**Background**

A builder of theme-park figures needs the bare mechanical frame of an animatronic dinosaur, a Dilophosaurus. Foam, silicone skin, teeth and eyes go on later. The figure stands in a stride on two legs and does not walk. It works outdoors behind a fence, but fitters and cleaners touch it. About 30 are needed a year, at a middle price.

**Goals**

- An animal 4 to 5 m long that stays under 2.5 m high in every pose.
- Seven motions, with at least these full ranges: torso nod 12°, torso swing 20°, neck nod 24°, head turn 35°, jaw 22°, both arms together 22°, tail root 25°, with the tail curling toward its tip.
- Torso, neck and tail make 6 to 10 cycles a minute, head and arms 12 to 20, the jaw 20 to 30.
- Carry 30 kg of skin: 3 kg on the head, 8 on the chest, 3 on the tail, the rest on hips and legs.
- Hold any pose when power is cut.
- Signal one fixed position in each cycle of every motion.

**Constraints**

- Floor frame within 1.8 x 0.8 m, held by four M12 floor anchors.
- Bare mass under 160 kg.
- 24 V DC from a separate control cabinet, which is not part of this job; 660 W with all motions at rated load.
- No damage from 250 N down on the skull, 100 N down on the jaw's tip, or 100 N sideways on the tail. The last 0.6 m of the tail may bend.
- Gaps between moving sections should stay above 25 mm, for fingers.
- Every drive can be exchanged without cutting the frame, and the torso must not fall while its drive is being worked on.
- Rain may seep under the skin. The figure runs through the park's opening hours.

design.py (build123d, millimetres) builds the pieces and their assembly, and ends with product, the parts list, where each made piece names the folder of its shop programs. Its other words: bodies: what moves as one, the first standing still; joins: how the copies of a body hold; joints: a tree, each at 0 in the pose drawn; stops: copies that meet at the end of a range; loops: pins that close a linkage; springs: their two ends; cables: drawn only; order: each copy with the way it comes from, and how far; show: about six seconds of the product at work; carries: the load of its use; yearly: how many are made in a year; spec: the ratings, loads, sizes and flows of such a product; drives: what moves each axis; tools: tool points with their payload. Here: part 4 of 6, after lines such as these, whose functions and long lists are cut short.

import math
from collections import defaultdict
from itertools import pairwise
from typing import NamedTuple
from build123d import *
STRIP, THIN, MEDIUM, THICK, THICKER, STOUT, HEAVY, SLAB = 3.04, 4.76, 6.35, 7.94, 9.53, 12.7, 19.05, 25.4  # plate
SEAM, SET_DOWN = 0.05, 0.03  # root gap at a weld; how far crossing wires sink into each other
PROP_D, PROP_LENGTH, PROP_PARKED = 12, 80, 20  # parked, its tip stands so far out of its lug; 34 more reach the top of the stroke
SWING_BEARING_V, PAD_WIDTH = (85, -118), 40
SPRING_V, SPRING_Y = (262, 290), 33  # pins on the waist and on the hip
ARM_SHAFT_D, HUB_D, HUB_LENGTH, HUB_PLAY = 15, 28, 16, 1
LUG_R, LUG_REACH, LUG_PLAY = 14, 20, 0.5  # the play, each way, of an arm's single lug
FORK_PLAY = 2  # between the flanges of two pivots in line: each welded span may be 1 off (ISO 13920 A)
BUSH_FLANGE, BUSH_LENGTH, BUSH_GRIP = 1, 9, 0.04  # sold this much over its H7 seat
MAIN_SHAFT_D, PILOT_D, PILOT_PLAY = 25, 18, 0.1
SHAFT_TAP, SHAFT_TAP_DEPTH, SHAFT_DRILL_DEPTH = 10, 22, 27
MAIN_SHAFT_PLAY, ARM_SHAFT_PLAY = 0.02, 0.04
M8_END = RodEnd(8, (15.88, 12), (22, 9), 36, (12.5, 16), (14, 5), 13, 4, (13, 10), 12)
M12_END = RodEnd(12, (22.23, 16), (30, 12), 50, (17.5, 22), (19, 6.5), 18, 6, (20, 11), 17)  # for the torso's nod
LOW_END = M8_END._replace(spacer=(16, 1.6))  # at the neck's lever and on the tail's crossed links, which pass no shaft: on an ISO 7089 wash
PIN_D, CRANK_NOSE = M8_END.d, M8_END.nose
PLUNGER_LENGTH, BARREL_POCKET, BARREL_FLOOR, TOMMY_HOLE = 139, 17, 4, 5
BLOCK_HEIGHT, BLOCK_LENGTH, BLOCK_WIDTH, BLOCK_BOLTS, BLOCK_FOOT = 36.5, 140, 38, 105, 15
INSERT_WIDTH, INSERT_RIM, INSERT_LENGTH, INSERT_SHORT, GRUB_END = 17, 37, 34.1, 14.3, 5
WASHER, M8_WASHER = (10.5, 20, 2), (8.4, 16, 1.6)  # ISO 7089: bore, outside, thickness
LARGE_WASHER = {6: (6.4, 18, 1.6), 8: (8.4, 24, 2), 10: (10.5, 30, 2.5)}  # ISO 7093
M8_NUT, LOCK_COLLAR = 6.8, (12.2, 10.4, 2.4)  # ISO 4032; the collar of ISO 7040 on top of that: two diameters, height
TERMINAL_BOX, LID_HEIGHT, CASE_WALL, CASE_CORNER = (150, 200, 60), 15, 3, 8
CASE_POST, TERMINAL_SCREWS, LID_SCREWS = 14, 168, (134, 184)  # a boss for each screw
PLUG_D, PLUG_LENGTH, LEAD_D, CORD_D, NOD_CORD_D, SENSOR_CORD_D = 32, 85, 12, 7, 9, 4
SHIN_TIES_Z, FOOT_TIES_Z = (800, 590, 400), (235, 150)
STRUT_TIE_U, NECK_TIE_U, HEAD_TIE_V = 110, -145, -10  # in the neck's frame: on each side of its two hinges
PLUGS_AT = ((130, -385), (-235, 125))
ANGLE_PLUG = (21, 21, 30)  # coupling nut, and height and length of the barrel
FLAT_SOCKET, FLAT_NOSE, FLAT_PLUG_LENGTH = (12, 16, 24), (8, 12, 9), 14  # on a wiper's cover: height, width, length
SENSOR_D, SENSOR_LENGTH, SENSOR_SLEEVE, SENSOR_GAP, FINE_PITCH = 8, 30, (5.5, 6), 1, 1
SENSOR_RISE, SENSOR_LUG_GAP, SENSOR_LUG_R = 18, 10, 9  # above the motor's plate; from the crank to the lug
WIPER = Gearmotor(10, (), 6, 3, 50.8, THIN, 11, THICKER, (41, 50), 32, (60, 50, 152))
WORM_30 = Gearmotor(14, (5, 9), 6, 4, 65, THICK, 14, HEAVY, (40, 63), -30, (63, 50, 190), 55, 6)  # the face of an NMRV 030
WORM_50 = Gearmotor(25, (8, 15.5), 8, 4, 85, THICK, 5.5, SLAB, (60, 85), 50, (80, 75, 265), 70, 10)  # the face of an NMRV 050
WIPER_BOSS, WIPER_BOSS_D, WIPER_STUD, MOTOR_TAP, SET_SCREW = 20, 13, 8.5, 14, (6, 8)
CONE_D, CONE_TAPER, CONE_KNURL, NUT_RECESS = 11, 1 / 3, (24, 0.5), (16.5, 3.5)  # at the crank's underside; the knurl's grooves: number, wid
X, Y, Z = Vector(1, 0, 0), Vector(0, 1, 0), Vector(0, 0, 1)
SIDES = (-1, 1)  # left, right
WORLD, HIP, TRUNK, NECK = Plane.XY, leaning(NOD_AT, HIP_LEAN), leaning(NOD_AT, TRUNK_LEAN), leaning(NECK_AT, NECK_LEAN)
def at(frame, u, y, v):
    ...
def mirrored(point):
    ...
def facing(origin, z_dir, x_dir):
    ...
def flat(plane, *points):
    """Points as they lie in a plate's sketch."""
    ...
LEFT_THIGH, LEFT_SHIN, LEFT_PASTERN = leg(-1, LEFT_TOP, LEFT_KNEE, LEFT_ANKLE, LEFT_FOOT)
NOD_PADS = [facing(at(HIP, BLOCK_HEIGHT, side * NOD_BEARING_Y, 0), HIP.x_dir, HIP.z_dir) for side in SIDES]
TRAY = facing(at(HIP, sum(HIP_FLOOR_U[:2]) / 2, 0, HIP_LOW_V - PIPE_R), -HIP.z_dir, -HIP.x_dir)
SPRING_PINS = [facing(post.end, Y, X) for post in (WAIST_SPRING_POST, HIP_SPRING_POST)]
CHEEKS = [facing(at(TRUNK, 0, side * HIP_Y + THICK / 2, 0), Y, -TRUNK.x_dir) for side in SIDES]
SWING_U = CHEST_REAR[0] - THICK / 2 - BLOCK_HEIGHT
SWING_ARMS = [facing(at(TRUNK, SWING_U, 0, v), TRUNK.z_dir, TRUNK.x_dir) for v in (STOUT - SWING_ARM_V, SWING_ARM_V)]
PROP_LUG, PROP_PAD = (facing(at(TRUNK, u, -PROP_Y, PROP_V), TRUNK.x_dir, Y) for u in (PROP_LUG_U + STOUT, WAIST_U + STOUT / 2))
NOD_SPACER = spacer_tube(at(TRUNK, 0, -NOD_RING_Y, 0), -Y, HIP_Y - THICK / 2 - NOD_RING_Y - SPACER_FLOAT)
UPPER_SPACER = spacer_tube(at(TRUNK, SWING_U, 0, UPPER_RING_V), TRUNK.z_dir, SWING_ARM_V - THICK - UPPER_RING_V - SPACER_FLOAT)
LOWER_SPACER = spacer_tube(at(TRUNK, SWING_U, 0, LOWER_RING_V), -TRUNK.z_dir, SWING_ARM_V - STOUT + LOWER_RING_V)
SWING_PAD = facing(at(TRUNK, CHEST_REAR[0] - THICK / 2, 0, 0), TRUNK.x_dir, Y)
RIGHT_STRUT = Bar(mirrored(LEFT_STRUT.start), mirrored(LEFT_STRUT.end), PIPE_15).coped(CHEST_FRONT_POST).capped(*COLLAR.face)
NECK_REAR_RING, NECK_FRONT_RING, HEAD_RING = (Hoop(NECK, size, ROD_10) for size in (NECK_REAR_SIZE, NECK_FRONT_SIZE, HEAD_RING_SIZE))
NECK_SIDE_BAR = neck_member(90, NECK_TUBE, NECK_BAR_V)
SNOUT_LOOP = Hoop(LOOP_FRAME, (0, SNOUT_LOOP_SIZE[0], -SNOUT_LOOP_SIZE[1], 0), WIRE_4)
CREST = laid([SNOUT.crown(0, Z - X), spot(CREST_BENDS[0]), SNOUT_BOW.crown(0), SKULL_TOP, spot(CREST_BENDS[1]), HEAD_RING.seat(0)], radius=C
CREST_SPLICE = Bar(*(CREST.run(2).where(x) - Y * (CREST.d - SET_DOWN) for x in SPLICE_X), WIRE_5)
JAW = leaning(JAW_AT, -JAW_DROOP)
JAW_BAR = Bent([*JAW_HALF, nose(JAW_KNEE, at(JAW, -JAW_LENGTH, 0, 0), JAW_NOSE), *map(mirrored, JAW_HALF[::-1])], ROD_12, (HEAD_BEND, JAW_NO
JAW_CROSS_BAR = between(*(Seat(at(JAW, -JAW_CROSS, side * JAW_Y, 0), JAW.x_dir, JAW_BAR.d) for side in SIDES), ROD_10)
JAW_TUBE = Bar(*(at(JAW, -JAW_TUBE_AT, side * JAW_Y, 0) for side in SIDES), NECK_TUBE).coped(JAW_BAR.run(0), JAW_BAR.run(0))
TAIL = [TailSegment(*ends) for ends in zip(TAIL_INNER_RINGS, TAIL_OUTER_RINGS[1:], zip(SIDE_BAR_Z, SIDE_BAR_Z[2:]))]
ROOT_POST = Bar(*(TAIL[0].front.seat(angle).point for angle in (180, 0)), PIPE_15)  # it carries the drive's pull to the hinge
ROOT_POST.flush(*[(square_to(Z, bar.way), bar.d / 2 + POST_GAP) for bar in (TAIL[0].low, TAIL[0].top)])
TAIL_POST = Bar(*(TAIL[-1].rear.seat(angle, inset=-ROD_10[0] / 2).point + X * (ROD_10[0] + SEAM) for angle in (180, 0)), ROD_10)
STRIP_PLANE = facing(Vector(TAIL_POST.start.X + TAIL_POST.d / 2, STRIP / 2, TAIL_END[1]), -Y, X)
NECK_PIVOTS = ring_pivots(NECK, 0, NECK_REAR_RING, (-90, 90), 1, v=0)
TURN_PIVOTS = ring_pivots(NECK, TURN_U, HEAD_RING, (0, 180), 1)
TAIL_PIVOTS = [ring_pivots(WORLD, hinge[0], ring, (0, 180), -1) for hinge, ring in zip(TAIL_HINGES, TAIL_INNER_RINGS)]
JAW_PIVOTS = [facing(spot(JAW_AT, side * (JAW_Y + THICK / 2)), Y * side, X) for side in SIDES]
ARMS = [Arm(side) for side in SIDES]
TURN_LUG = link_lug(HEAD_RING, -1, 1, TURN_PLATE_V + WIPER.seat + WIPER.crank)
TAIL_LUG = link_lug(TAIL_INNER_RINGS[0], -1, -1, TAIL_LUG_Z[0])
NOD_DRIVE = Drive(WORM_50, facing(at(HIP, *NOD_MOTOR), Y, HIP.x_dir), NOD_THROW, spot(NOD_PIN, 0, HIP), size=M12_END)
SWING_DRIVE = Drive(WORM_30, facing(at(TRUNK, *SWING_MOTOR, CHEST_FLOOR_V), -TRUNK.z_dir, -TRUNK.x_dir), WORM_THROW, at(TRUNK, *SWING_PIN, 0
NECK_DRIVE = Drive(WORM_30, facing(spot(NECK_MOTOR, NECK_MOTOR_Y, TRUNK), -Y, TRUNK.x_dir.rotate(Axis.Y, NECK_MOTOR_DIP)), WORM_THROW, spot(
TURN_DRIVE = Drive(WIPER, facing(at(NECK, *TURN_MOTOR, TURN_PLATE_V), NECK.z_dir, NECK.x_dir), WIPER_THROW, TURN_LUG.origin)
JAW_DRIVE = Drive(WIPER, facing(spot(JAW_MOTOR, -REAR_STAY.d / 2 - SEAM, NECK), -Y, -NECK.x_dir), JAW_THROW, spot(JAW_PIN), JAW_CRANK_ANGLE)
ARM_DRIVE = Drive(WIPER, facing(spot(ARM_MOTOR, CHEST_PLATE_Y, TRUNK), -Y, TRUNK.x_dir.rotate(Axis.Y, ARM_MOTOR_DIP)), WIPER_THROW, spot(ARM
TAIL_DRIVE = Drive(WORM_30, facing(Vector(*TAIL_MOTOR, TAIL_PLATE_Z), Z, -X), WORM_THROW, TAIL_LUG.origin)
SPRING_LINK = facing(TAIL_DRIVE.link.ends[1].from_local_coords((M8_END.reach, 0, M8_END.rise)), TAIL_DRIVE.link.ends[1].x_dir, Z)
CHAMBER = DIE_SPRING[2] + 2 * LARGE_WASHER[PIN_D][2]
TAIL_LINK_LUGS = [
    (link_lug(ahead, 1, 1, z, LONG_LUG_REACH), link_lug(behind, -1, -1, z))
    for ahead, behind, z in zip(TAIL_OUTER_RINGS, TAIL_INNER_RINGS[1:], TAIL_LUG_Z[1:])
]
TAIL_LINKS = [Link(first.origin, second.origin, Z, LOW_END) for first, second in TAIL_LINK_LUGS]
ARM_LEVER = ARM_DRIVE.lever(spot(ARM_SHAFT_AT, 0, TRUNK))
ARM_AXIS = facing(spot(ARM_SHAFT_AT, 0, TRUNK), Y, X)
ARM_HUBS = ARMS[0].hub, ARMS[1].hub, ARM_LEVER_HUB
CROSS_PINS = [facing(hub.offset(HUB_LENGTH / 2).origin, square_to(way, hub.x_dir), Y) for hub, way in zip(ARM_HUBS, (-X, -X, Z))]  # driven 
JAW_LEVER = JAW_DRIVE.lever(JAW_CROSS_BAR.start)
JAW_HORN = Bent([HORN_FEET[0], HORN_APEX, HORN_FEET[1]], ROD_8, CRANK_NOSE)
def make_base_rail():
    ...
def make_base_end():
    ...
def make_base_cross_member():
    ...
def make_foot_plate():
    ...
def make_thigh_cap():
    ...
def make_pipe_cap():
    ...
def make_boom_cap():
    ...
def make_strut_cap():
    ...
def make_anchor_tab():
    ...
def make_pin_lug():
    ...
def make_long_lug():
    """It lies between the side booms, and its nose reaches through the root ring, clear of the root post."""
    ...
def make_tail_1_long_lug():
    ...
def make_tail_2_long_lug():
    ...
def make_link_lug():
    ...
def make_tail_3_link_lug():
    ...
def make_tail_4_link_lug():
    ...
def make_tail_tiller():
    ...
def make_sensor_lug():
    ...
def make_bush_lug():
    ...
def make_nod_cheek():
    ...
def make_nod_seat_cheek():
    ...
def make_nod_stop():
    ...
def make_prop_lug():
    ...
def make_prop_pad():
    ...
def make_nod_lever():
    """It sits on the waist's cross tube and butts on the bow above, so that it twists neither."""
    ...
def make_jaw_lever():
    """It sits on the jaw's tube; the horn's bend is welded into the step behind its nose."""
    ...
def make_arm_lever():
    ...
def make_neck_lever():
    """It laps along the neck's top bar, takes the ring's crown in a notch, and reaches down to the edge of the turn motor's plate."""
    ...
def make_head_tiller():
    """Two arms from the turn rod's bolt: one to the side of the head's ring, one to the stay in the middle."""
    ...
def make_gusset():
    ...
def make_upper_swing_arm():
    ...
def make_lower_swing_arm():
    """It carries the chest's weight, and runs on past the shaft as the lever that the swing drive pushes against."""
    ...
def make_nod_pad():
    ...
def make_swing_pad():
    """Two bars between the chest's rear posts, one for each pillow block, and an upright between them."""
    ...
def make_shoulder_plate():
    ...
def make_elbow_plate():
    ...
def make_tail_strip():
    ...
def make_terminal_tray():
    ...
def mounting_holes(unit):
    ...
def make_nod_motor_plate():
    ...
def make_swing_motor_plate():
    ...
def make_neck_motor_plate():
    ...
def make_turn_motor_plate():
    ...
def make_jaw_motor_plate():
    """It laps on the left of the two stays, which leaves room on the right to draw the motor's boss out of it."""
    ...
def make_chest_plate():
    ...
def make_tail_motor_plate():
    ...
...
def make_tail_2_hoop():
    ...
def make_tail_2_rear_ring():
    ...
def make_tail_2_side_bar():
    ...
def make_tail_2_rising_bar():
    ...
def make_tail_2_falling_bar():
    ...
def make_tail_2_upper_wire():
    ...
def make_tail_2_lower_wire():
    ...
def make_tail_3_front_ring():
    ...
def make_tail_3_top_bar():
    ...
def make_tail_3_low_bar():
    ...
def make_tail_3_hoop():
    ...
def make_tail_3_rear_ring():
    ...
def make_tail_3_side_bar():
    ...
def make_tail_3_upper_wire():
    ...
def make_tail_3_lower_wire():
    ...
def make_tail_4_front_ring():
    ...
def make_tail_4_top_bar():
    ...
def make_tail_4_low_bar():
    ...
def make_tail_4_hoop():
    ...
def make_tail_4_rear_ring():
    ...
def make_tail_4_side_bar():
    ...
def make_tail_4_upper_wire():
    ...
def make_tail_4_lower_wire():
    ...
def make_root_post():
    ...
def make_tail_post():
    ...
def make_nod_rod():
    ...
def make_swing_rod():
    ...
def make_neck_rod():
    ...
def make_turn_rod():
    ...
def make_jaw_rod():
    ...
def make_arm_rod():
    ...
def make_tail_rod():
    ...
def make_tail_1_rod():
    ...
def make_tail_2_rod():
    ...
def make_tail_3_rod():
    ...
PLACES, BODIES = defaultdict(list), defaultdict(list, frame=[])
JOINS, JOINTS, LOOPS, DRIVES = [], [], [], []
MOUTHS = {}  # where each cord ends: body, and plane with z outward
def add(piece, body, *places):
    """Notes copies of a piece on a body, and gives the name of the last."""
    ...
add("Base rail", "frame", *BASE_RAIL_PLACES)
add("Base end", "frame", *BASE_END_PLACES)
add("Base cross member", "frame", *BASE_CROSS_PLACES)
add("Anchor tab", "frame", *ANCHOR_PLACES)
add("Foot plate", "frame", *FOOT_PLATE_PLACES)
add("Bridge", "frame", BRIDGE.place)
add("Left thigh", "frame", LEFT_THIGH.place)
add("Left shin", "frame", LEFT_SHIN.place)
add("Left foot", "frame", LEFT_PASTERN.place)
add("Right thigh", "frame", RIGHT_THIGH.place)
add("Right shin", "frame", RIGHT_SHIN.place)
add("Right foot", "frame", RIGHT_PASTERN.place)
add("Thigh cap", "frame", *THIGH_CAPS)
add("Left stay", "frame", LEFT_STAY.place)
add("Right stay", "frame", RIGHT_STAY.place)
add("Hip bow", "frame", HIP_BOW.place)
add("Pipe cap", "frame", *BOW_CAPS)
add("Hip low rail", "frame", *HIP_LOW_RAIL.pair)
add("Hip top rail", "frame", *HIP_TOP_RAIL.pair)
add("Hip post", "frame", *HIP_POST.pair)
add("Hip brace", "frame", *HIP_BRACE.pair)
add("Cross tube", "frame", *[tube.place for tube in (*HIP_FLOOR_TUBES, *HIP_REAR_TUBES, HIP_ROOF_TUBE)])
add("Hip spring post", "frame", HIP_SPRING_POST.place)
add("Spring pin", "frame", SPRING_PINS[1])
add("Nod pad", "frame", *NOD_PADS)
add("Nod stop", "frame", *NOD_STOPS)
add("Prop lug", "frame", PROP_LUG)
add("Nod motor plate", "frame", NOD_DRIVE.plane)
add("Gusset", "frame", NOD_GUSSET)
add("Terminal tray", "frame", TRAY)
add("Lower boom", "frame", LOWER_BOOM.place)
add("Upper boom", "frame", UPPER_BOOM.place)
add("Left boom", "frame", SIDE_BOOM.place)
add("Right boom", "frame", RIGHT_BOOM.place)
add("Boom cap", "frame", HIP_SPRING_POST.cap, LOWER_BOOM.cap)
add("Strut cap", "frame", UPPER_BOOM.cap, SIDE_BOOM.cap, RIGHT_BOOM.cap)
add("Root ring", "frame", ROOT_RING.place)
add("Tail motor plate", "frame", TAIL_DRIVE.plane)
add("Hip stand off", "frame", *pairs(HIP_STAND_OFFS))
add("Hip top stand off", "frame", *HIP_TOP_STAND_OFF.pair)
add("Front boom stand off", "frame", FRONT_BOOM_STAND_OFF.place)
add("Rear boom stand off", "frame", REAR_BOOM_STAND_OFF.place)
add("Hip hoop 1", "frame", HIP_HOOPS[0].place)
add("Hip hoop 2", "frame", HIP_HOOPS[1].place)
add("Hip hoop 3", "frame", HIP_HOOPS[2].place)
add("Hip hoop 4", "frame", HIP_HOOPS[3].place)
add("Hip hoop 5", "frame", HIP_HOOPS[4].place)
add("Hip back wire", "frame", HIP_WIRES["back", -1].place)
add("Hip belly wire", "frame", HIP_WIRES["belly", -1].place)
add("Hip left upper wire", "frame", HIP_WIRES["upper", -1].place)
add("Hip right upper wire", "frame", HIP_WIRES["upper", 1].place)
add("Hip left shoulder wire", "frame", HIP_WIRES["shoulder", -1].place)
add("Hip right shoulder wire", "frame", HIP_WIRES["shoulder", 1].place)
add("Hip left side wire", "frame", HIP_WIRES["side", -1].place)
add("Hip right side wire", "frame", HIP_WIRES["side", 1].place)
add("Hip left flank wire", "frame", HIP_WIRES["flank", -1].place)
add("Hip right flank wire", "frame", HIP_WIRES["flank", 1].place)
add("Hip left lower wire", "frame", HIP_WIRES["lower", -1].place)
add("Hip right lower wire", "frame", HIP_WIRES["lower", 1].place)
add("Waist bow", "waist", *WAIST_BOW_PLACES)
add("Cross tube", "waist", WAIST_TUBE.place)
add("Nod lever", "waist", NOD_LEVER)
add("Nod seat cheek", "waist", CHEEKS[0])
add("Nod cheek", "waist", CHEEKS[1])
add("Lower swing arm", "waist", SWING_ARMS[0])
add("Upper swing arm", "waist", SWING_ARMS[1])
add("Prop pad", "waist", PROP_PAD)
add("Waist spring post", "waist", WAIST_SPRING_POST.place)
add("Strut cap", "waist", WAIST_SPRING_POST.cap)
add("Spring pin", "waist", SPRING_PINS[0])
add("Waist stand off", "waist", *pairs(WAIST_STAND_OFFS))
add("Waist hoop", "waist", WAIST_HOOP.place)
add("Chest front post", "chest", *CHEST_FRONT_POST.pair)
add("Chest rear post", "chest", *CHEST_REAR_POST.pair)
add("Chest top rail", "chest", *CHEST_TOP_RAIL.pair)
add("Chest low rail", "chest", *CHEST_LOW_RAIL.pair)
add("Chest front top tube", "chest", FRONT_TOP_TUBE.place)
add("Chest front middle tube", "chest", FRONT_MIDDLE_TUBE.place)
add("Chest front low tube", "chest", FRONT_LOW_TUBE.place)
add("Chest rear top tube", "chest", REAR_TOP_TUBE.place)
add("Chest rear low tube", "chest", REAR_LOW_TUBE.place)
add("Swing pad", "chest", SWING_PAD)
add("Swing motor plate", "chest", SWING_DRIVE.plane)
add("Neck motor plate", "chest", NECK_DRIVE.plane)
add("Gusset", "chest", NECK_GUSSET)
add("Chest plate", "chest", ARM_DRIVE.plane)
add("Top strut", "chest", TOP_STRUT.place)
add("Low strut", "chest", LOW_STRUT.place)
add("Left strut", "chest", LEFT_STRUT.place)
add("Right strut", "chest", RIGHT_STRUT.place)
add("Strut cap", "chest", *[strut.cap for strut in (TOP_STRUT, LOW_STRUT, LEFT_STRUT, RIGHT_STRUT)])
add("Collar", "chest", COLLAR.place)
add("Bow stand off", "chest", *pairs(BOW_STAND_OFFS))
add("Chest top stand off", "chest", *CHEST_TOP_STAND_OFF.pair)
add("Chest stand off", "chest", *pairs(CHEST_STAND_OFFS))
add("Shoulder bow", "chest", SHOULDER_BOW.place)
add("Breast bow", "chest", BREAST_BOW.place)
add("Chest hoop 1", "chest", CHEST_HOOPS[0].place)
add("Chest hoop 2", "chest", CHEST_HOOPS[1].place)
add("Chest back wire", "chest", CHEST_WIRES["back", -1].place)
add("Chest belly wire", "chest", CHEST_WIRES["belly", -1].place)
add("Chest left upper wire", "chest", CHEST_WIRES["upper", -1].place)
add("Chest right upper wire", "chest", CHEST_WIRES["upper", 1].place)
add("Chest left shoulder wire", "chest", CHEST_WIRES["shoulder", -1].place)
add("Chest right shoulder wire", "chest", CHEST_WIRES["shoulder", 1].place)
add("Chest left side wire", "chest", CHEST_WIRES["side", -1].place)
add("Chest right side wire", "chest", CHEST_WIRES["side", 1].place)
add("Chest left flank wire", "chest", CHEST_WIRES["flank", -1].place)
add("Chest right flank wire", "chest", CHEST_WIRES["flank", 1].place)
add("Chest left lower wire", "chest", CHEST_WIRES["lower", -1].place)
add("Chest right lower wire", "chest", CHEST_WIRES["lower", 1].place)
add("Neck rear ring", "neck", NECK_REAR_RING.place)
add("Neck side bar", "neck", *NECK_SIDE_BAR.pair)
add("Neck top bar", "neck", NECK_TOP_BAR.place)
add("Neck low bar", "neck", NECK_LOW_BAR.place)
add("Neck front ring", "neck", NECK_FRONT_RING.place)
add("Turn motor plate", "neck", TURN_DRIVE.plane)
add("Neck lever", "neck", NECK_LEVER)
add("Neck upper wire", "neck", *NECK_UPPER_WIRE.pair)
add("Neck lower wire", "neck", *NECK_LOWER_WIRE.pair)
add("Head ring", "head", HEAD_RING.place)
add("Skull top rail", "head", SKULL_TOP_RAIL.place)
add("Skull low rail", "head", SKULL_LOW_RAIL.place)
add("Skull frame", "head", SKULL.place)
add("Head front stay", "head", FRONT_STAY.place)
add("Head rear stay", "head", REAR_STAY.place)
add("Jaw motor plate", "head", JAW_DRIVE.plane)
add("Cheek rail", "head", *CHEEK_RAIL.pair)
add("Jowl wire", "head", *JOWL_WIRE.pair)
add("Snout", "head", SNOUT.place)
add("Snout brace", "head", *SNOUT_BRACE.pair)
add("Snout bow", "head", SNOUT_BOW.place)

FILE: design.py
add("Snout loop", "head", *SNOUT_LOOP.pair)
add("Crest wire", "head", CREST.place)
add("Crest splice", "head", CREST_SPLICE.place)
add("Jaw bar", "jaw", JAW_BAR.place)
add("Jaw cross bar", "jaw", JAW_CROSS_BAR.place)
add("Jaw tube", "jaw", JAW_TUBE.place)
add("Jaw lever", "jaw", JAW_LEVER)
add("Jaw horn", "jaw", JAW_HORN.place)

# Arms
add("Arm lever", "arms", ARM_LEVER)

# Tail
add("Tail 1 front ring", "tail 1", TAIL[0].front.place)
add("Tail 1 top bar", "tail 1", TAIL[0].top.place)
add("Tail 1 low bar", "tail 1", TAIL[0].low.place)
add("Tail 1 hoop", "tail 1", TAIL[0].hoop.place)
add("Tail 1 rear ring", "tail 1", TAIL[0].rear.place)
add("Tail 1 side bar", "tail 1", *TAIL[0].side.pair)
add("Tail 1 rising bar", "tail 1", TAIL[0].rising.place)
add("Tail 1 falling bar", "tail 1", TAIL[0].falling.place)
add("Tail 1 upper wire", "tail 1", *TAIL[0].upper.pair)
add("Tail 1 lower wire", "tail 1", *TAIL[0].lower.pair)
add("Tail 2 front ring", "tail 2", TAIL[1].front.place)
add("Tail 2 top bar", "tail 2", TAIL[1].top.place)
add("Tail 2 low bar", "tail 2", TAIL[1].low.place)
add("Tail 2 hoop", "tail 2", TAIL[1].hoop.place)
add("Tail 2 rear ring", "tail 2", TAIL[1].rear.place)
add("Tail 2 side bar", "tail 2", *TAIL[1].side.pair)
add("Tail 2 rising bar", "tail 2", TAIL[1].rising.place)
add("Tail 2 falling bar", "tail 2", TAIL[1].falling.place)
add("Tail 2 upper wire", "tail 2", *TAIL[1].upper.pair)
add("Tail 2 lower wire", "tail 2", *TAIL[1].lower.pair)
add("Tail 3 front ring", "tail 3", TAIL[2].front.place)
add("Tail 3 top bar", "tail 3", TAIL[2].top.place)
add("Tail 3 low bar", "tail 3", TAIL[2].low.place)
add("Tail 3 hoop", "tail 3", TAIL[2].hoop.place)
add("Tail 3 rear ring", "tail 3", TAIL[2].rear.place)
add("Tail 3 side bar", "tail 3", *TAIL[2].side.pair)
add("Tail 3 upper wire", "tail 3", *TAIL[2].upper.pair)
add("Tail 3 lower wire", "tail 3", *TAIL[2].lower.pair)
add("Tail 4 front ring", "tail 4", TAIL[3].front.place)
add("Tail 4 top bar", "tail 4", TAIL[3].top.place)
add("Tail 4 low bar", "tail 4", TAIL[3].low.place)
add("Tail 4 hoop", "tail 4", TAIL[3].hoop.place)
add("Tail 4 rear ring", "tail 4", TAIL[3].rear.place)
add("Tail 4 side bar", "tail 4", *TAIL[3].side.pair)
add("Tail 4 upper wire", "tail 4", *TAIL[3].upper.pair)
add("Tail 4 lower wire", "tail 4", *TAIL[3].lower.pair)
add("Root post", "tail 1", ROOT_POST.place)
add("Tail post", "tail 4", TAIL_POST.place)
add("Tail strip", "tail 4", STRIP_PLANE)

# ---------------------------------------------------------------- Joints


def hinge(name, on, moves, plane, **more):
    JOINTS.append({"name": name, "type": "hinge", "on": on, "moves": moves, "at": plane.origin, "axis": plane.z_dir, **more})


def stroke(drive, axis):
    """The lever's two ends of travel from its place as drawn, where crank and rod stand in line."""
    centre, pin = (Vector(point) for point in flat(axis, drive.face.origin, drive.pin))
    drawn = centre.get_signed_angle(pin, Z)
    spans = [drive.link.centres + way * drive.throw for way in SIDES]
    angles = [math.degrees(math.acos((centre.length**2 + pin.length**2 - span**2) / (2 * centre.length * pin.length))) for span in spans]
    low, high = sorted(math.copysign(angle, drawn) - drawn for angle in angles)
    return [math.floor(10 * low) / 10, math.ceil(10 * high) / 10]


def pivot(plane, tapped, bushed, play=LUG_PLAY, screw="Shoulder screw"):
    """The bushed lug with its bush, and the shoulder screw, locked by a thin nut behind the tapped plate."""
    flange = plane.offset(BUSH_FLANGE + play).location * Rot(180, 0, 0)
    lug, bush = add("Bush lug", bushed, flange), add("Pivot bush", bushed, flange)
    add(screw, tapped, plane)
    add("Pivot nut", tapped, plane.offset(-THICK).location * Rot(180, 0, 0))
    JOINS.append([bush, lug, "press"])


def knuckles(planes, inner, outer, root=None):
    """Two pivots in line, the tapped lugs between the bushed ones. An upright pair rests on its lower flange."""
    upright = abs(planes[0].z_dir.Z) > 0.5
    for plane, play in zip(planes, (FORK_PLAY - SEAM, SEAM) if upright else (FORK_PLAY / 2,) * 2):
        add("Pin lug", inner, facing(plane.origin, plane.z_dir, root or -plane.x_dir))
        pivot(plane, inner, outer, play, "Knuckle screw")


def set_screw(body, plane, tip):
    """Radial along the plane's x, its tip that far from the axis."""
    add("Set screw", body, facing(plane.origin + plane.x_dir * (tip + SET_SCREW[1]), plane.x_dir, plane.z_dir))


def pillow_block(foot, long_end, fixed, turning):
    """On a pad's face: z points away from the pad, and the bolts lie on x."""
    ring = facing(foot.offset(BLOCK_HEIGHT).origin, long_end, foot.z_dir)
    add("Pillow block", fixed, foot)
    add("Pillow block ring", turning, ring)
    set_screw(turning, ring.offset(INSERT_LENGTH - INSERT_SHORT - GRUB_END), (MAIN_SHAFT_D - MAIN_SHAFT_PLAY) / 2)
    for end in SIDES:
        seat = foot.location * Pos(end * BLOCK_BOLTS / 2, 0, BLOCK_FOOT)
        add("Washer", fixed, seat)
        add("Bolt M10", fixed, seat * Pos(0, 0, WASHER[2]))


def end_bolt(body, face, size):
    """On the outer face of what it holds on a shaft."""
    kind = "End" if size == SHAFT_TAP else "Crank"
    add(f"{kind} washer", body, face)
    add(f"{kind} bolt", body, face.offset(LARGE_WASHER[size][2]))


def fit_shaft(name, seat, thickness):
    add(name, "waist", seat)
    end_bolt("waist", facing(seat.offset(-thickness).origin, -seat.z_dir, seat.x_dir), SHAFT_TAP)


# For each way of mounting a rod end: spacer, ball, bolt, body and jam nut
ROD_ENDS = {
    M8_END: ("Rod spacer", "Rod end ball", "Rod bolt", "Rod end", "Jam nut"),
    LOW_END: ("Link washer", "Rod end ball", "Link bolt", "Rod end", "Jam nut"),
    M12_END: ("Nod rod spacer", "Nod rod end ball", "Nod rod bolt", "Nod rod end", "Nod jam nut"),
}


def fit_spring_link(body):
    lip, washer = SPRING_LINK.offset(M8_NUT), LARGE_WASHER[PIN_D][2]
    add("Tail rod", body, facing(SPRING_LINK.offset(PLUNGER_LENGTH / 2 - M8_END.engaged).origin, Z, SPRING_LINK.z_dir))
    add("Plunger nut", body, SPRING_LINK)
    add("Plunger washer", body, lip, lip.offset(CHAMBER - washer))
    add("Die spring", body, lip.offset(washer))
    add("Lock nut", body, lip.offset(CHAMBER))
    add("Link barrel", body, lip)
    add("Link plug", body, lip.offset(CHAMBER))


def fit_link(name, link, first, second):
    rod, sprung = f"{name} rod", link is TAIL_DRIVE.link
    if sprung:
        fit_spring_link(rod)
    else:
        add(rod.capitalize(), rod, link.place)
    for end, size, body in zip(link.ends, link.sizes, (first, second)):
        spacer, ball, bolt, eye_body, nut = ROD_ENDS[size]
        eye = facing(end.offset(size.rise).origin, -end.x_dir, end.y_dir)
        add(spacer, body, end)
        add(ball, body, eye)
        add(bolt, body, end.offset(size.spacer[1] + size.ball[1]))
        add(eye_body, rod, eye)
        if not (sprung and body == second):  # there the plunger's nut locks the rod end
            add(nut, rod, facing(end.from_local_coords((size.reach, 0, size.rise)), end.x_dir, end.y_dir))
    near, far = (end.offset(size.rise) for end, size in zip(link.ends, link.sizes))
    hinge(rod, first, rod, near)
    LOOPS.append({"between": [rod, second], "at": far.origin, "axis": near.z_dir})


# Each gearmotor: its two pieces, its bolts, and at its shaft the rated and peak N m
UNITS = {
    WIPER: ("Wiper motor", "Wiper shaft", "Bolt M6", 6, 20),
    WORM_30: ("Worm gearmotor", "Worm shaft", "Bolt M6", 18, 35),
    WORM_50: ("Nod gearmotor", "Nod gearmotor shaft", "Bolt M8", 80, 140),
}


def fit_drive(name, drive, crank_piece, fixed, lever, rpm, cord_angle=0):
    """cord_angle: how far an angled plug is turned on its socket."""
    unit, crank = drive.unit, f"{name} crank"
    case, shaft, bolt, rated, peak = UNITS[unit]
    by = [add(case, fixed, drive.plane), add(shaft, crank, drive.shaft)]
    add(bolt, fixed, *[drive.plane.offset(unit.plate).location * hole for hole in mounting_holes(unit).locations])
    add(crank_piece, crank, drive.shaft.offset(unit.seat))
    socket, top = drive.plane.location * socket_at(unit).location * Rot(0, 0, cord_angle), drive.shaft.offset(unit.seat + unit.crank)
    if unit is WIPER:
        add("Cone washer", crank, top.offset(-NUT_RECESS[1]))
        add("Crank nut", crank, top.offset(M8_WASHER[2] - NUT_RECESS[1]))
        JOINS.append([add("Wiper plug", fixed, socket), by[0], "snap"])
        MOUTHS[name] = fixed, Plane(socket).offset(FLAT_PLUG_LENGTH)
    else:
        set_screw(crank, drive.shaft.offset(unit.seat + unit.crank / 2), unit.key[1])
        end_bolt(crank, top, unit.end_bolt)
        add("Motor plug", fixed, socket)
        MOUTHS[name] = fixed, Plane(socket * Location((ANGLE_PLUG[2], 0, ANGLE_PLUG[1]), (0, 90, 0)))
        add("Sensor lug", fixed, drive.park.offset(SENSOR_LUG_GAP + THIN))
        add("Sensor nut", fixed, drive.park.offset(SENSOR_LUG_GAP + THIN))
        add("Park sensor", fixed, drive.park.offset(SENSOR_GAP))
        MOUTHS[f"{name} sensor"] = fixed, drive.park.offset(SENSOR_GAP + SENSOR_LENGTH + SENSOR_SLEEVE[1])
    hinge(crank, fixed, crank, drive.plane)
    fit_link(name, drive.link, crank, lever)
    DRIVES.append({"joint": crank, "by": by, "rated": rated, "peak": peak, "speed": 6 * rpm})


# J1: the waist nods on the hip
NOD_AXIS = facing(HIP.origin, Y, X)
fit_shaft("Nod shaft", CHEEKS[0], THICK)
for side, pad in zip(SIDES, NOD_PADS):
    pillow_block(facing(pad.origin, -pad.z_dir, pad.x_dir), Y * side, "frame", "waist")
add("Nod spacer", "waist", *NOD_SPACER.pair)
add("Prop screw", "frame", PROP_LUG.offset(PROP_LENGTH - PROP_PARKED - STOUT))
add("Prop nut", "frame", PROP_LUG)
SPRING_PLACES = [facing((SPRING_PINS[0].origin + SPRING_PINS[1].origin) / 2 + Y * (side * SPRING_Y), Y, SPRING_PINS[1].origin - SPRING_PINS[0].origin) for side in SIDES]
add("Balance spring", "frame", *SPRING_PLACES)
hinge("torso nod", "frame", "waist", NOD_AXIS, range=stroke(NOD_DRIVE, NOD_AXIS))
fit_drive("nod", NOD_DRIVE, "Nod crank", "frame", "waist", 8, cord_angle=180)

# J2: the chest swings on the waist
SWING_AXIS = facing(at(TRUNK, SWING_U, 0, 0), TRUNK.z_dir, TRUNK.x_dir)
fit_shaft("Swing shaft", SWING_ARMS[0], STOUT)
for v in SWING_BEARING_V:
    pillow_block(facing(SWING_PAD.from_local_coords((0, v, 0)), -SWING_PAD.z_dir, Y), TRUNK.z_dir * -math.copysign(1, v), "chest", "waist")
add("Upper swing spacer", "waist", UPPER_SPACER.place)
add("Lower swing spacer", "waist", LOWER_SPACER.place)
hinge("torso swing", "waist", "chest", SWING_AXIS, range=[-end for end in stroke(SWING_DRIVE, SWING_AXIS)[::-1]])
fit_drive("swing", SWING_DRIVE, "Worm crank", "chest", "waist", 8, cord_angle=195)

# J3: the neck nods in the collar; without its rod, its ring lands on the collar 5 degrees past the stroke
knuckles(NECK_PIVOTS, "neck", "chest")
hinge("neck nod", "chest", "neck", NECK_PIVOTS[1], range=stroke(NECK_DRIVE, NECK_PIVOTS[1]))
fit_drive("neck", NECK_DRIVE, "Worm crank", "chest", "neck", 8)

# J4: the head turns on the neck
knuckles(TURN_PIVOTS, "head", "neck")
add("Head tiller", "head", TURN_LUG)
hinge("head turn", "neck", "head", TURN_PIVOTS[0], range=stroke(TURN_DRIVE, TURN_PIVOTS[0]))
fit_drive("turn", TURN_DRIVE, "Wiper crank", "neck", "head", 15)

# J5: the jaw
knuckles(JAW_PIVOTS, "jaw", "head", -JAW.x_dir)
hinge("jaw", "head", "jaw", JAW_PIVOTS[1], range=stroke(JAW_DRIVE, JAW_PIVOTS[1]))
fit_drive("jaw", JAW_DRIVE, "Jaw crank", "head", "jaw", 25)

# J6: both arms, on one cross shaft
ARM_SHAFT = add("Arm shaft", "arms", ARM_AXIS)
hinge("arms", "chest", "arms", ARM_AXIS, range=stroke(ARM_DRIVE, ARM_AXIS))
for hub, across in zip(ARM_HUBS, CROSS_PINS):
    pin = add("Cross pin", "arms", across.offset(HUB_D / 2))
    JOINS += [[pin, add("Arm hub", "arms", hub), "press"], [pin, ARM_SHAFT, "press"]]
for hand, arm in zip(("left", "right"), ARMS):
    guide, forearm = f"{hand} guide", f"{hand} forearm"
    plate = add("Shoulder plate", "chest", arm.shoulder_plate)
    JOINS.append([add("Arm bush", "chest", arm.shoulder_plate), plate, "press"])
    add("Upper arm", "arms", arm.upper.place)
    add("Guide bar", guide, arm.guide.place)
    add("Elbow plate", forearm, arm.elbow_plate)
    add("Claw", forearm, *arm.claws)
    add(f"{hand} forearm".capitalize(), forearm, arm.forearm.place)
    pivot(arm.guide_pivot, "chest", guide)
    pivot(arm.fore_pivot, forearm, guide)
    pivot(arm.elbow_pivot, forearm, "arms")
    hinge(f"{hand} elbow", "arms", forearm, arm.elbow_pivot)
    hinge(guide, "chest", guide, arm.guide_pivot)
    LOOPS.append({"between": [guide, forearm], "at": arm.fore_pivot.origin, "axis": Y})
fit_drive("arm", ARM_DRIVE, "Wiper crank", "chest", "arms", 15)

# J7: the tail swings at its root, and the crossed links curl the three hinges behind
TAIL_BODIES = ["frame", "tail 1", "tail 2", "tail 3", "tail 4"]
for pivots, (ahead, behind) in zip(TAIL_PIVOTS, pairwise(TAIL_BODIES)):
    knuckles(pivots, behind, ahead)
hinge("tail swing", "frame", "tail 1", TAIL_PIVOTS[0][0], range=stroke(TAIL_DRIVE, TAIL_PIVOTS[0][0]))
add("Tail tiller", "tail 1", TAIL_LUG)
fit_drive("tail", TAIL_DRIVE, "Worm crank", "frame", "tail 1", 8)
TAIL_LUG_NAMES = ("Long lug", "Link lug"), ("Tail 1 long lug", "Tail 3 link lug"), ("Tail 2 long lug", "Tail 4 link lug")
for k, link in enumerate(TAIL_LINKS):
    ahead, crossed, behind = TAIL_BODIES[k : k + 3]
    for name, body, face in zip(TAIL_LUG_NAMES[k], (ahead, behind), TAIL_LINK_LUGS[k]):
        add(name, body, face)
    hinge(f"{behind} curl", crossed, behind, TAIL_PIVOTS[k + 1][0])
    fit_link(crossed, link, ahead, behind)

# Terminal box, plugs, and the ties that hold the leads down the front of the left leg
BOX_SEAT = TRAY.offset(STRIP)
add("Terminal box", "frame", BOX_SEAT)
add("Terminal lid", "frame", BOX_SEAT.offset(TERMINAL_BOX[2]))
add("Lid screw", "frame", *[BOX_SEAT.offset(TERMINAL_BOX[2] + LID_HEIGHT).location * hole for hole in GridLocations(*LID_SCREWS, 2, 2).locations])
add("Bolt M6", "frame", *[TRAY.location * Location((0, side * TERMINAL_SCREWS / 2, 0), (180, 0, 0)) for side in SIDES])
PLUGS = [facing(Vector(x, y, PLUG_D / 2), way.normalized(), Z) for (x, y), way in zip(PLUGS_AT, (X - Y / 8, -X - Y))]
add("Power plug", "frame", PLUGS[0])
add("Control plug", "frame", PLUGS[1])
TIES = []
for tube, name, heights in ((LEFT_SHIN, "Left shin-1", SHIN_TIES_Z), (LEFT_PASTERN, "Left foot-1", FOOT_TIES_Z)):
    for z in heights:
        TIES.append(facing(tube.where(z, "Z"), tube.way, -X - Y / 2))
        JOINS.append([add("Cable tie", "frame", TIES[-1]), name, "tie"])
# The cords of head turn and jaw are tied on each side of the hinges that they cross, so that no pull reaches a plug
STRUT_TIE_AT = facing(RIGHT_STRUT.where(STRUT_TIE_U, "X", NECK), RIGHT_STRUT.way, -Y)
NECK_TIE_AT = facing(mirrored(NECK_SIDE_BAR.where(NECK_TIE_U, "X", NECK)), NECK_SIDE_BAR.way, NECK.z_dir - Y)
HEAD_TIE_AT = facing(HEAD_RING.seat(90, 1, HEAD_TIE_V).point, -NECK.z_dir, -Y - NECK.x_dir)
JOINS += [
    [add("Strut tie", "chest", STRUT_TIE_AT), "Right strut-1", "tie"],
    [add("Neck tie", "neck", NECK_TIE_AT), "Neck side bar-2", "tie"],
    [add("Head tie", "head", HEAD_TIE_AT), "Head ring-1", "tie"],
]


def copies(piece, shape):
    return [place * shape for place in PLACES[piece]]


if __name__ == "__main__":
    assembly = Compound(children=[
        *copies("Base rail", make_base_rail()),  # Base rail
        *copies("Base end", make_base_end()),  # Base end
        *copies("Base cross member", make_base_cross_member()),  # Base cross member
        *copies("Anchor tab", make_anchor_tab()),  # Anchor tab
        *copies("Foot plate", make_foot_plate()),  # Foot plate
        *copies("Bridge", make_bridge()),  # Bridge
        *copies("Left thigh", make_left_thigh()),  # Left thigh
        *copies("Left shin", make_left_shin()),  # Left shin
        *copies("Left foot", make_left_foot()),  # Left foot
        *copies("Right thigh", make_right_thigh()),  # Right thigh
        *copies("Right shin", make_right_shin()),  # Right shin
        *copies("Right foot", make_right_foot()),  # Right foot
        *copies("Thigh cap", make_thigh_cap()),  # Thigh cap
        *copies("Left stay", make_left_stay()),  # Left stay
        *copies("Right stay", make_right_stay()),  # Right stay
        *copies("Hip bow", make_hip_bow()),  # Hip bow
        *copies("Pipe cap", make_pipe_cap()),  # Pipe cap
        *copies("Hip low rail", make_hip_low_rail()),  # Hip low rail
        *copies("Hip top rail", make_hip_top_rail()),  # Hip top rail
        *copies("Hip post", make_hip_post()),  # Hip post
        *copies("Hip brace", make_hip_brace()),  # Hip brace
        *copies("Cross tube", make_cross_tube()),  # Cross tube
        *copies("Hip spring post", make_hip_spring_post()),  # Hip spring post
        *copies("Spring pin", make_spring_pin()),  # Spring pin
        *copies("Nod pad", make_nod_pad()),  # Nod pad
        *copies("Nod stop", make_nod_stop()),  # Nod stop
        *copies("Prop lug", make_prop_lug()),  # Prop lug
        *copies("Nod motor plate", make_nod_motor_plate()),  # Nod motor plate
        *copies("Gusset", make_gusset()),  # Gusset
        *copies("Terminal tray", make_terminal_tray()),  # Terminal tray
        *copies("Lower boom", make_lower_boom()),  # Lower boom
        *copies("Upper boom", make_upper_boom()),  # Upper boom
        *copies("Left boom", make_left_boom()),  # Left boom
        *copies("Right boom", make_right_boom()),  # Right boom
        *copies("Boom cap", make_boom_cap()),  # Boom cap
        *copies("Strut cap", make_strut_cap()),  # Strut cap
        *copies("Root ring", make_root_ring()),  # Root ring
        *copies("Tail motor plate", make_tail_motor_plate()),  # Tail motor plate
        *copies("Hip stand off", make_hip_stand_off()),  # Hip stand off

        *copies("Hip top stand off", make_hip_top_stand_off()),  # Hip top stand off
        *copies("Front boom stand off", make_front_boom_stand_off()),  # Front boom stand off
        *copies("Rear boom stand off", make_rear_boom_stand_off()),  # Rear boom stand off
        *copies("Hip hoop 1", make_hip_hoop_1()),  # Hip hoop 1
        *copies("Hip hoop 2", make_hip_hoop_2()),  # Hip hoop 2
        *copies("Hip hoop 3", make_hip_hoop_3()),  # Hip hoop 3
        *copies("Hip hoop 4", make_hip_hoop_4()),  # Hip hoop 4
        *copies("Hip hoop 5", make_hip_hoop_5()),  # Hip hoop 5
        *copies("Hip back wire", make_hip_back_wire()),  # Hip back wire
        *copies("Hip belly wire", make_hip_belly_wire()),  # Hip belly wire
        *copies("Hip left upper wire", make_hip_left_upper_wire()),  # Hip left upper wire
        *copies("Hip right upper wire", make_hip_right_upper_wire()),  # Hip right upper wire
        *copies("Hip left shoulder wire", make_hip_left_shoulder_wire()),  # Hip left shoulder wire
        *copies("Hip right shoulder wire", make_hip_right_shoulder_wire()),  # Hip right shoulder wire
        *copies("Hip left side wire", make_hip_left_side_wire()),  # Hip left side wire
        *copies("Hip right side wire", make_hip_right_side_wire()),  # Hip right side wire
        *copies("Hip left flank wire", make_hip_left_flank_wire()),  # Hip left flank wire
        *copies("Hip right flank wire", make_hip_right_flank_wire()),  # Hip right flank wire
        *copies("Hip left lower wire", make_hip_left_lower_wire()),  # Hip left lower wire
        *copies("Hip right lower wire", make_hip_right_lower_wire()),  # Hip right lower wire
        *copies("Waist bow", make_waist_bow()),  # Waist bow
        *copies("Nod lever", make_nod_lever()),  # Nod lever
        *copies("Nod seat cheek", make_nod_seat_cheek()),  # Nod seat cheek
        *copies("Nod cheek", make_nod_cheek()),  # Nod cheek
        *copies("Lower swing arm", make_lower_swing_arm()),  # Lower swing arm
        *copies("Upper swing arm", make_upper_swing_arm()),  # Upper swing arm
        *copies("Prop pad", make_prop_pad()),  # Prop pad
        *copies("Waist spring post", make_waist_spring_post()),  # Waist spring post
        *copies("Waist stand off", make_waist_stand_off()),  # Waist stand off
        *copies("Waist hoop", make_waist_hoop()),  # Waist hoop
        *copies("Chest front post", make_chest_front_post()),  # Chest front post
        *copies("Chest rear post", make_chest_rear_post()),  # Chest rear post
        *copies("Chest top rail", make_chest_top_rail()),  # Chest top rail
        *copies("Chest low rail", make_chest_low_rail()),  # Chest low rail
        *copies("Chest front top tube", make_chest_front_top_tube()),  # Chest front top tube
        *copies("Chest front middle tube", make_chest_front_middle_tube()),  # Chest front middle tube
        *copies("Chest front low tube", make_chest_front_low_tube()),  # Chest front low tube
        *copies("Chest rear top tube", make_chest_rear_top_tube()),  # Chest rear top tube
        *copies("Chest rear low tube", make_chest_rear_low_tube()),  # Chest rear low tube
        *copies("Swing pad", make_swing_pad()),  # Swing pad
        *copies("Swing motor plate", make_swing_motor_plate()),  # Swing motor plate
        *copies("Neck motor plate", make_neck_motor_plate()),  # Neck motor plate
        *copies("Chest plate", make_chest_plate()),  # Chest plate
        *copies("Top strut", make_top_strut()),  # Top strut
        *copies("Low strut", make_low_strut()),  # Low strut
        *copies("Left strut", make_left_strut()),  # Left strut
        *copies("Right strut", make_right_strut()),  # Right strut
        *copies("Collar", make_collar()),  # Collar
        *copies("Bow stand off", make_bow_stand_off()),  # Bow stand off
        *copies("Chest top stand off", make_chest_top_stand_off()),  # Chest top stand off
        *copies("Chest stand off", make_chest_stand_off()),  # Chest stand off
        *copies("Shoulder bow", make_shoulder_bow()),  # Shoulder bow
        *copies("Breast bow", make_breast_bow()),  # Breast bow
        *copies("Chest hoop 1", make_chest_hoop_1()),  # Chest hoop 1
        *copies("Chest hoop 2", make_chest_hoop_2()),  # Chest hoop 2
        *copies("Chest back wire", make_chest_back_wire()),  # Chest back wire
        *copies("Chest belly wire", make_chest_belly_wire()),  # Chest belly wire
        *copies("Chest left upper wire", make_chest_left_upper_wire()),  # Chest left upper wire
        *copies("Chest right upper wire", make_chest_right_upper_wire()),  # Chest right upper wire
        *copies("Chest left shoulder wire", make_chest_left_shoulder_wire()),  # Chest left shoulder wire
        *copies("Chest right shoulder wire", make_chest_right_shoulder_wire()),  # Chest right shoulder wire
        *copies("Chest left side wire", make_chest_left_side_wire()),  # Chest left side wire
        *copies("Chest right side wire", make_chest_right_side_wire()),  # Chest right side wire
        *copies("Chest left flank wire", make_chest_left_flank_wire()),  # Chest left flank wire
        *copies("Chest right flank wire", make_chest_right_flank_wire()),  # Chest right flank wire
        *copies("Chest left lower wire", make_chest_left_lower_wire()),  # Chest left lower wire
        *copies("Chest right lower wire", make_chest_right_lower_wire()),  # Chest right lower wire
        *copies("Neck rear ring", make_neck_rear_ring()),  # Neck rear ring
        *copies("Neck side bar", make_neck_side_bar()),  # Neck side bar
        *copies("Neck top bar", make_neck_top_bar()),  # Neck top bar
        *copies("Neck low bar", make_neck_low_bar()),  # Neck low bar
        *copies("Neck front ring", make_neck_front_ring()),  # Neck front ring
        *copies("Turn motor plate", make_turn_motor_plate()),  # Turn motor plate
        *copies("Neck lever", make_neck_lever()),  # Neck lever
        *copies("Neck upper wire", make_neck_upper_wire()),  # Neck upper wire
        *copies("Neck lower wire", make_neck_lower_wire()),  # Neck lower wire
        *copies("Head ring", make_head_ring()),  # Head ring
        *copies("Skull top rail", make_skull_top_rail()),  # Skull top rail
        *copies("Skull low rail", make_skull_low_rail()),  # Skull low rail
        *copies("Skull frame", make_skull_frame()),  # Skull frame
        *copies("Head front stay", make_head_front_stay()),  # Head front stay
        *copies("Head rear stay", make_head_rear_stay()),  # Head rear stay
        *copies("Jaw motor plate", make_jaw_motor_plate()),  # Jaw motor plate
        *copies("Cheek rail", make_cheek_rail()),  # Cheek rail
        *copies("Jowl wire", make_jowl_wire()),  # Jowl wire
        *copies("Snout", make_snout()),  # Snout
        *copies("Snout brace", make_snout_brace()),  # Snout brace
        *copies("Snout bow", make_snout_bow()),  # Snout bow
        *copies("Snout loop", make_snout_loop()),  # Snout loop
        *copies("Crest wire", make_crest_wire()),  # Crest wire
        *copies("Crest splice", make_crest_splice()),  # Crest splice
        *copies("Jaw bar", make_jaw_bar()),  # Jaw bar
        *copies("Jaw cross bar", make_jaw_cross_bar()),  # Jaw cross bar
        *copies("Jaw tube", make_jaw_tube()),  # Jaw tube
        *copies("Jaw lever", make_jaw_lever()),  # Jaw lever
        *copies("Jaw horn", make_jaw_horn()),  # Jaw horn
        *copies("Arm lever", make_arm_lever()),  # Arm lever
        *copies("Tail 1 front ring", make_tail_1_front_ring()),  # Tail 1 front ring
        *copies("Tail 1 top bar", make_tail_1_top_bar()),  # Tail 1 top bar
        *copies("Tail 1 low bar", make_tail_1_low_bar()),  # Tail 1 low bar
        *copies("Tail 1 hoop", make_tail_1_hoop()),  # Tail 1 hoop
        *copies("Tail 1 rear ring", make_tail_1_rear_ring()),  # Tail 1 rear ring
        *copies("Tail 1 side bar", make_tail_1_side_bar()),  # Tail 1 side bar
        *copies("Tail 1 rising bar", make_tail_1_rising_bar()),  # Tail 1 rising bar
        *copies("Tail 1 falling bar", make_tail_1_falling_bar()),  # Tail 1 falling bar
        *copies("Tail 1 upper wire", make_tail_1_upper_wire()),  # Tail 1 upper wire
        *copies("Tail 1 lower wire", make_tail_1_lower_wire()),  # Tail 1 lower wire
        *copies("Tail 2 front ring", make_tail_2_front_ring()),  # Tail 2 front ring
        *copies("Tail 2 top bar", make_tail_2_top_bar()),  # Tail 2 top bar
        *copies("Tail 2 low bar", make_tail_2_low_bar()),  # Tail 2 low bar
        *copies("Tail 2 hoop", make_tail_2_hoop()),  # Tail 2 hoop
        *copies("Tail 2 rear ring", make_tail_2_rear_ring()),  # Tail 2 rear ring
        *copies("Tail 2 side bar", make_tail_2_side_bar()),  # Tail 2 side bar
        *copies("Tail 2 rising bar", make_tail_2_rising_bar()),  # Tail 2 rising bar
        *copies("Tail 2 falling bar", make_tail_2_falling_bar()),  # Tail 2 falling bar
        *copies("Tail 2 upper wire", make_tail_2_upper_wire()),  # Tail 2 upper wire
        *copies("Tail 2 lower wire", make_tail_2_lower_wire()),  # Tail 2 lower wire
        *copies("Tail 3 front ring", make_tail_3_front_ring()),  # Tail 3 front ring
        *copies("Tail 3 top bar", make_tail_3_top_bar()),  # Tail 3 top bar
        *copies("Tail 3 low bar", make_tail_3_low_bar()),  # Tail 3 low bar
        *copies("Tail 3 hoop", make_tail_3_hoop()),  # Tail 3 hoop
        *copies("Tail 3 rear ring", make_tail_3_rear_ring()),  # Tail 3 rear ring
        *copies("Tail 3 side bar", make_tail_3_side_bar()),  # Tail 3 side bar
        *copies("Tail 3 upper wire", make_tail_3_upper_wire()),  # Tail 3 upper wire
        *copies("Tail 3 lower wire", make_tail_3_lower_wire()),  # Tail 3 lower wire
        *copies("Tail 4 front ring", make_tail_4_front_ring()),  # Tail 4 front ring
        *copies("Tail 4 top bar", make_tail_4_top_bar()),  # Tail 4 top bar
        *copies("Tail 4 low bar", make_tail_4_low_bar()),  # Tail 4 low bar
        *copies("Tail 4 hoop", make_tail_4_hoop()),  # Tail 4 hoop
        *copies("Tail 4 rear ring", make_tail_4_rear_ring()),  # Tail 4 rear ring
        *copies("Tail 4 side bar", make_tail_4_side_bar()),  # Tail 4 side bar
        *copies("Tail 4 upper wire", make_tail_4_upper_wire()),  # Tail 4 upper wire
        *copies("Tail 4 lower wire", make_tail_4_lower_wire()),  # Tail 4 lower wire
        *copies("Root post", make_root_post()),  # Root post
        *copies("Tail post", make_tail_post()),  # Tail post
        *copies("Tail strip", make_tail_strip()),  # Tail strip
        *copies("Nod shaft", make_nod_shaft()),  # Nod shaft
        *copies("End washer", make_end_washer()),  # End washer
        *copies("End bolt", make_end_bolt()),  # End bolt
        *copies("Pillow block", make_pillow_block()),  # Pillow block
        *copies("Pillow block ring", make_pillow_block_ring()),  # Pillow block ring
        *copies("Set screw", make_set_screw()),  # Set screw
        *copies("Washer", make_washer()),  # Washer
        *copies("Bolt M10", make_bolt_m10()),  # Bolt M10
        *copies("Nod spacer", make_nod_spacer()),  # Nod spacer
        *copies("Prop screw", make_prop_screw()),  # Prop screw
        *copies("Prop nut", make_prop_nut()),  # Prop nut
        *copies("Balance spring", make_balance_spring()),  # Balance spring
        *copies("Nod gearmotor", make_nod_gearmotor()),  # Nod gearmotor
        *copies("Nod gearmotor shaft", make_nod_gearmotor_shaft()),  # Nod gearmotor shaft
        *copies("Bolt M8", make_bolt_m8()),  # Bolt M8
        *copies("Nod crank", make_nod_crank()),  # Nod crank
        *copies("Motor plug", make_motor_plug()),  # Motor plug
        *copies("Sensor lug", make_sensor_lug()),  # Sensor lug
        *copies("Sensor nut", make_sensor_nut()),  # Sensor nut
        *copies("Park sensor", make_park_sensor()),  # Park sensor
        *copies("Nod rod", make_nod_rod()),  # Nod rod
        *copies("Nod rod spacer", make_nod_rod_spacer()),  # Nod rod spacer
        *copies("Nod rod end ball", make_nod_rod_end_ball()),  # Nod rod end ball
        *copies("Nod rod bolt", make_nod_rod_bolt()),  # Nod rod bolt
        *copies("Nod rod end", make_nod_rod_end()),  # Nod rod end
        *copies("Nod jam nut", make_nod_jam_nut()),  # Nod jam nut
        *copies("Swing shaft", make_swing_shaft()),  # Swing shaft
        *copies("Upper swing spacer", make_upper_swing_spacer()),  # Upper swing spacer
        *copies("Lower swing spacer", make_lower_swing_spacer()),  # Lower swing spacer
        *copies("Worm gearmotor", make_worm_gearmotor()),  # Worm gearmotor
        *copies("Worm shaft", make_worm_shaft()),  # Worm shaft
        *copies("Bolt M6", make_bolt_m6()),  # Bolt M6
        *copies("Worm crank", make_worm_crank()),  # Worm crank
        *copies("Crank washer", make_crank_washer()),  # Crank washer
        *copies("Crank bolt", make_crank_bolt()),  # Crank bolt
        *copies("Swing rod", make_swing_rod()),  # Swing rod
        *copies("Rod spacer", make_rod_spacer()),  # Rod spacer
        *copies("Rod end ball", make_rod_end_ball()),  # Rod end ball
        *copies("Rod bolt", make_rod_bolt()),  # Rod bolt
        *copies("Rod end", make_rod_end()),  # Rod end
        *copies("Jam nut", make_jam_nut()),  # Jam nut
        *copies("Pin lug", make_pin_lug()),  # Pin lug
        *copies("Bush lug", make_bush_lug()),  # Bush lug
        *copies("Pivot bush", make_pivot_bush()),  # Pivot bush
        *copies("Knuckle screw", make_knuckle_screw()),  # Knuckle screw
        *copies("Pivot nut", make_pivot_nut()),  # Pivot nut
        *copies("Neck rod", make_neck_rod()),  # Neck rod
        *copies("Head tiller", make_head_tiller()),  # Head tiller
        *copies("Wiper motor", make_wiper_motor()),  # Wiper motor
        *copies("Wiper shaft", make_wiper_shaft()),  # Wiper shaft
        *copies("Wiper crank", make_wiper_crank()),  # Wiper crank
        *copies("Cone washer", make_cone_washer()),  # Cone washer
        *copies("Crank nut", make_crank_nut()),  # Crank nut
        *copies("Wiper plug", make_wiper_plug()),  # Wiper plug
        *copies("Turn rod", make_turn_rod()),  # Turn rod
        *copies("Jaw crank", make_jaw_crank()),  # Jaw crank
        *copies("Jaw rod", make_jaw_rod()),  # Jaw rod
        *copies("Arm shaft", make_arm_shaft()),  # Arm shaft
        *copies("Cross pin", make_cross_pin()),  # Cross pin
        *copies("Arm hub", make_arm_hub()),  # Arm hub
        *copies("Shoulder plate", make_shoulder_plate()),  # Shoulder plate
        *copies("Arm bush", make_arm_bush()),  # Arm bush
        *copies("Upper arm", make_upper_arm()),  # Upper arm
        *copies("Guide bar", make_guide_bar()),  # Guide bar
        *copies("Elbow plate", make_elbow_plate()),  # Elbow plate
        *copies("Claw", make_claw()),  # Claw
        *copies("Left forearm", make_left_forearm()),  # Left forearm
        *copies("Shoulder screw", make_shoulder_screw()),  # Shoulder screw
        *copies("Right forearm", make_right_forearm()),  # Right forearm
        *copies("Arm rod", make_arm_rod()),  # Arm rod
        *copies("Tail tiller", make_tail_tiller()),  # Tail tiller
        *copies("Tail rod", make_tail_rod()),  # Tail rod
        *copies("Plunger nut", make_plunger_nut()),  # Plunger nut
        *copies("Plunger washer", make_plunger_washer()),  # Plunger washer
        *copies("Die spring", make_die_spring()),  # Die spring
        *copies("Lock nut", make_lock_nut()),  # Lock nut
        *copies("Link barrel", make_link_barrel()),  # Link barrel
        *copies("Link plug", make_link_plug()),  # Link plug
        *copies("Long lug", make_long_lug()),  # Long lug
        *copies("Link lug", make_link_lug()),  # Link lug
        *copies("Tail 1 rod", make_tail_1_rod()),  # Tail 1 rod
        *copies("Link washer", make_link_washer()),  # Link washer
        *copies("Link bolt", make_link_bolt()),  # Link bolt
        *copies("Tail 1 long lug", make_tail_1_long_lug()),  # Tail 1 long lug
        *copies("Tail 3 link lug", make_tail_3_link_lug()),  # Tail 3 link lug
        *copies("Tail 2 rod", make_tail_2_rod()),  # Tail 2 rod
        *copies("Tail 2 long lug", make_tail_2_long_lug()),  # Tail 2 long lug
        *copies("Tail 4 link lug", make_tail_4_link_lug()),  # Tail 4 link lug
        *copies("Tail 3 rod", make_tail_3_rod()),  # Tail 3 rod
        *copies("Terminal box", make_terminal_box()),  # Terminal box
        *copies("Terminal lid", make_terminal_lid()),  # Terminal lid
        *copies("Lid screw", make_lid_screw()),  # Lid screw
        *copies("Power plug", make_power_plug()),  # Power plug
        *copies("Control plug", make_control_plug()),  # Control plug
        *copies("Cable tie", make_cable_tie()),  # Cable tie
        *copies("Strut tie", make_strut_tie()),  # Strut tie
        *copies("Neck tie", make_neck_tie()),  # Neck tie
        *copies("Head tie", make_head_tie()),  # Head tie
    ])

# ---------------------------------------------------------------- Order of work


def copy_name(name):
    return f"{name}-1" if name in PLACES else name


def put(names, *moves, weld=(), turn=None):
    """One step. The moves lead from the place outward, each a way and a length; a way such as "+z" is the piece's own axis.
    weld: what it is then MIG-welded to; for a group, pairs of copies. turn: a plane, and the angle about its z that comes before the moves."""
    names = [copy_name(name) for name in ([names] if isinstance(names, str) else names)]
    for other in weld:
        JOINS.append([*map(copy_name, other if isinstance(other, tuple) else (names[0], other)), "weld"])
    path = []
    for way, length in moves:
        if isinstance(way, str):
            piece, number = names[0].rsplit("-", 1)
            axes = Plane(PLACES[piece][int(number) - 1])
            way = getattr(axes, f"{way[1]}_dir") * (1 if way[0] == "+" else -1)
        path.append(Vector(way).normalized() * length)
    if turn:
        return {"put": names, "turn": {"at": turn[0].origin, "axis": turn[0].z_dir, "angle": turn[1]}, "path": path}
    if len(path) == 1:
        return {"put": names, "from": path[0].normalized(), "travel": moves[0][1]}
    return {"put": names, "path": path} if path else {"put": names}


def aside(name, steps):
    return {"group": name, "steps": steps}


# Each section is welded complete with its cage, then reamed, tapped and painted ("painted" below), before any bought part goes in.
# A bush is drawn into its seat with an M8 bolt and a cup. Bolts and set screws take medium threadlocker; rod bolts are drawn to
# 20 N m (M8) and 70 N m (M12), the wipers' crank nuts to 14 N m. For repair, a gearmotor comes out between the wires or through the
# end of its section, once its rod and crank are off; before the nod's rod comes off, the prop screw takes the torso's weight.
ORDER = [
    put("Base rail-1"),
    put("Base end-1", (-X, 50), weld=["Base rail-1"]),
    put("Base end-2", (X, 50), weld=["Base rail-1"]),
    put("Base cross member-1", (Y, 610), weld=["Base rail-1"]),
    put("Base cross member-2", (Y, 610), weld=["Base rail-1"]),
    put("Base rail-2", (Y, 50), weld=["Base end-1", "Base end-2", "Base cross member-1", "Base cross member-2"]),
    put("Anchor tab-1", (Z, 90), weld=["Base rail-1", "Base end-1"]),
    put("Anchor tab-2", (Z, 90), weld=["Base rail-1", "Base cross member-2"]),
    put("Anchor tab-3", (Z, 90), weld=["Base cross member-2", "Base rail-2"]),
    put("Anchor tab-4", (Z, 90), weld=["Base end-1", "Base rail-2"]),
    put("Foot plate-1", (Z, 20), weld=["Base rail-1", "Base cross member-1"]),
    put("Foot plate-2", (Z, 20), weld=["Base end-2", "Base cross member-2", "Base rail-2"]),
    aside("legs", [
        put("Bridge"),
        put("Left thigh", ((0.071, -0.997, 0), 30), weld=["Bridge"]),
        put("Right thigh", ((-0.071, 0.997, 0), 30), weld=["Bridge"]),
        put("Left shin", (-Z, 190), weld=["Left thigh"]),
        put("Right shin", (-Z, 490), weld=["Right thigh"]),
        put("Left foot", (-Z, 40), weld=["Left shin"]),
        put("Right foot", (-Z, 330), weld=["Right shin"]),
        put("Thigh cap-1", (HIP.z_dir, 40), weld=["Left thigh"]),
        put("Thigh cap-2", (HIP.z_dir, 20), weld=["Right thigh"]),
    ]),
    put("@legs", (Z, 20), weld=[("Left foot", "Base rail-1"), ("Left foot", "Base cross member-1"), ("Left foot", "Foot plate-1"), ("Right foot", "Foot plate-2")]),
    put("Left stay", (HIP.z_dir, 360), weld=["Bridge"]),
    put("Right stay", (Z, 350), weld=["Bridge"]),
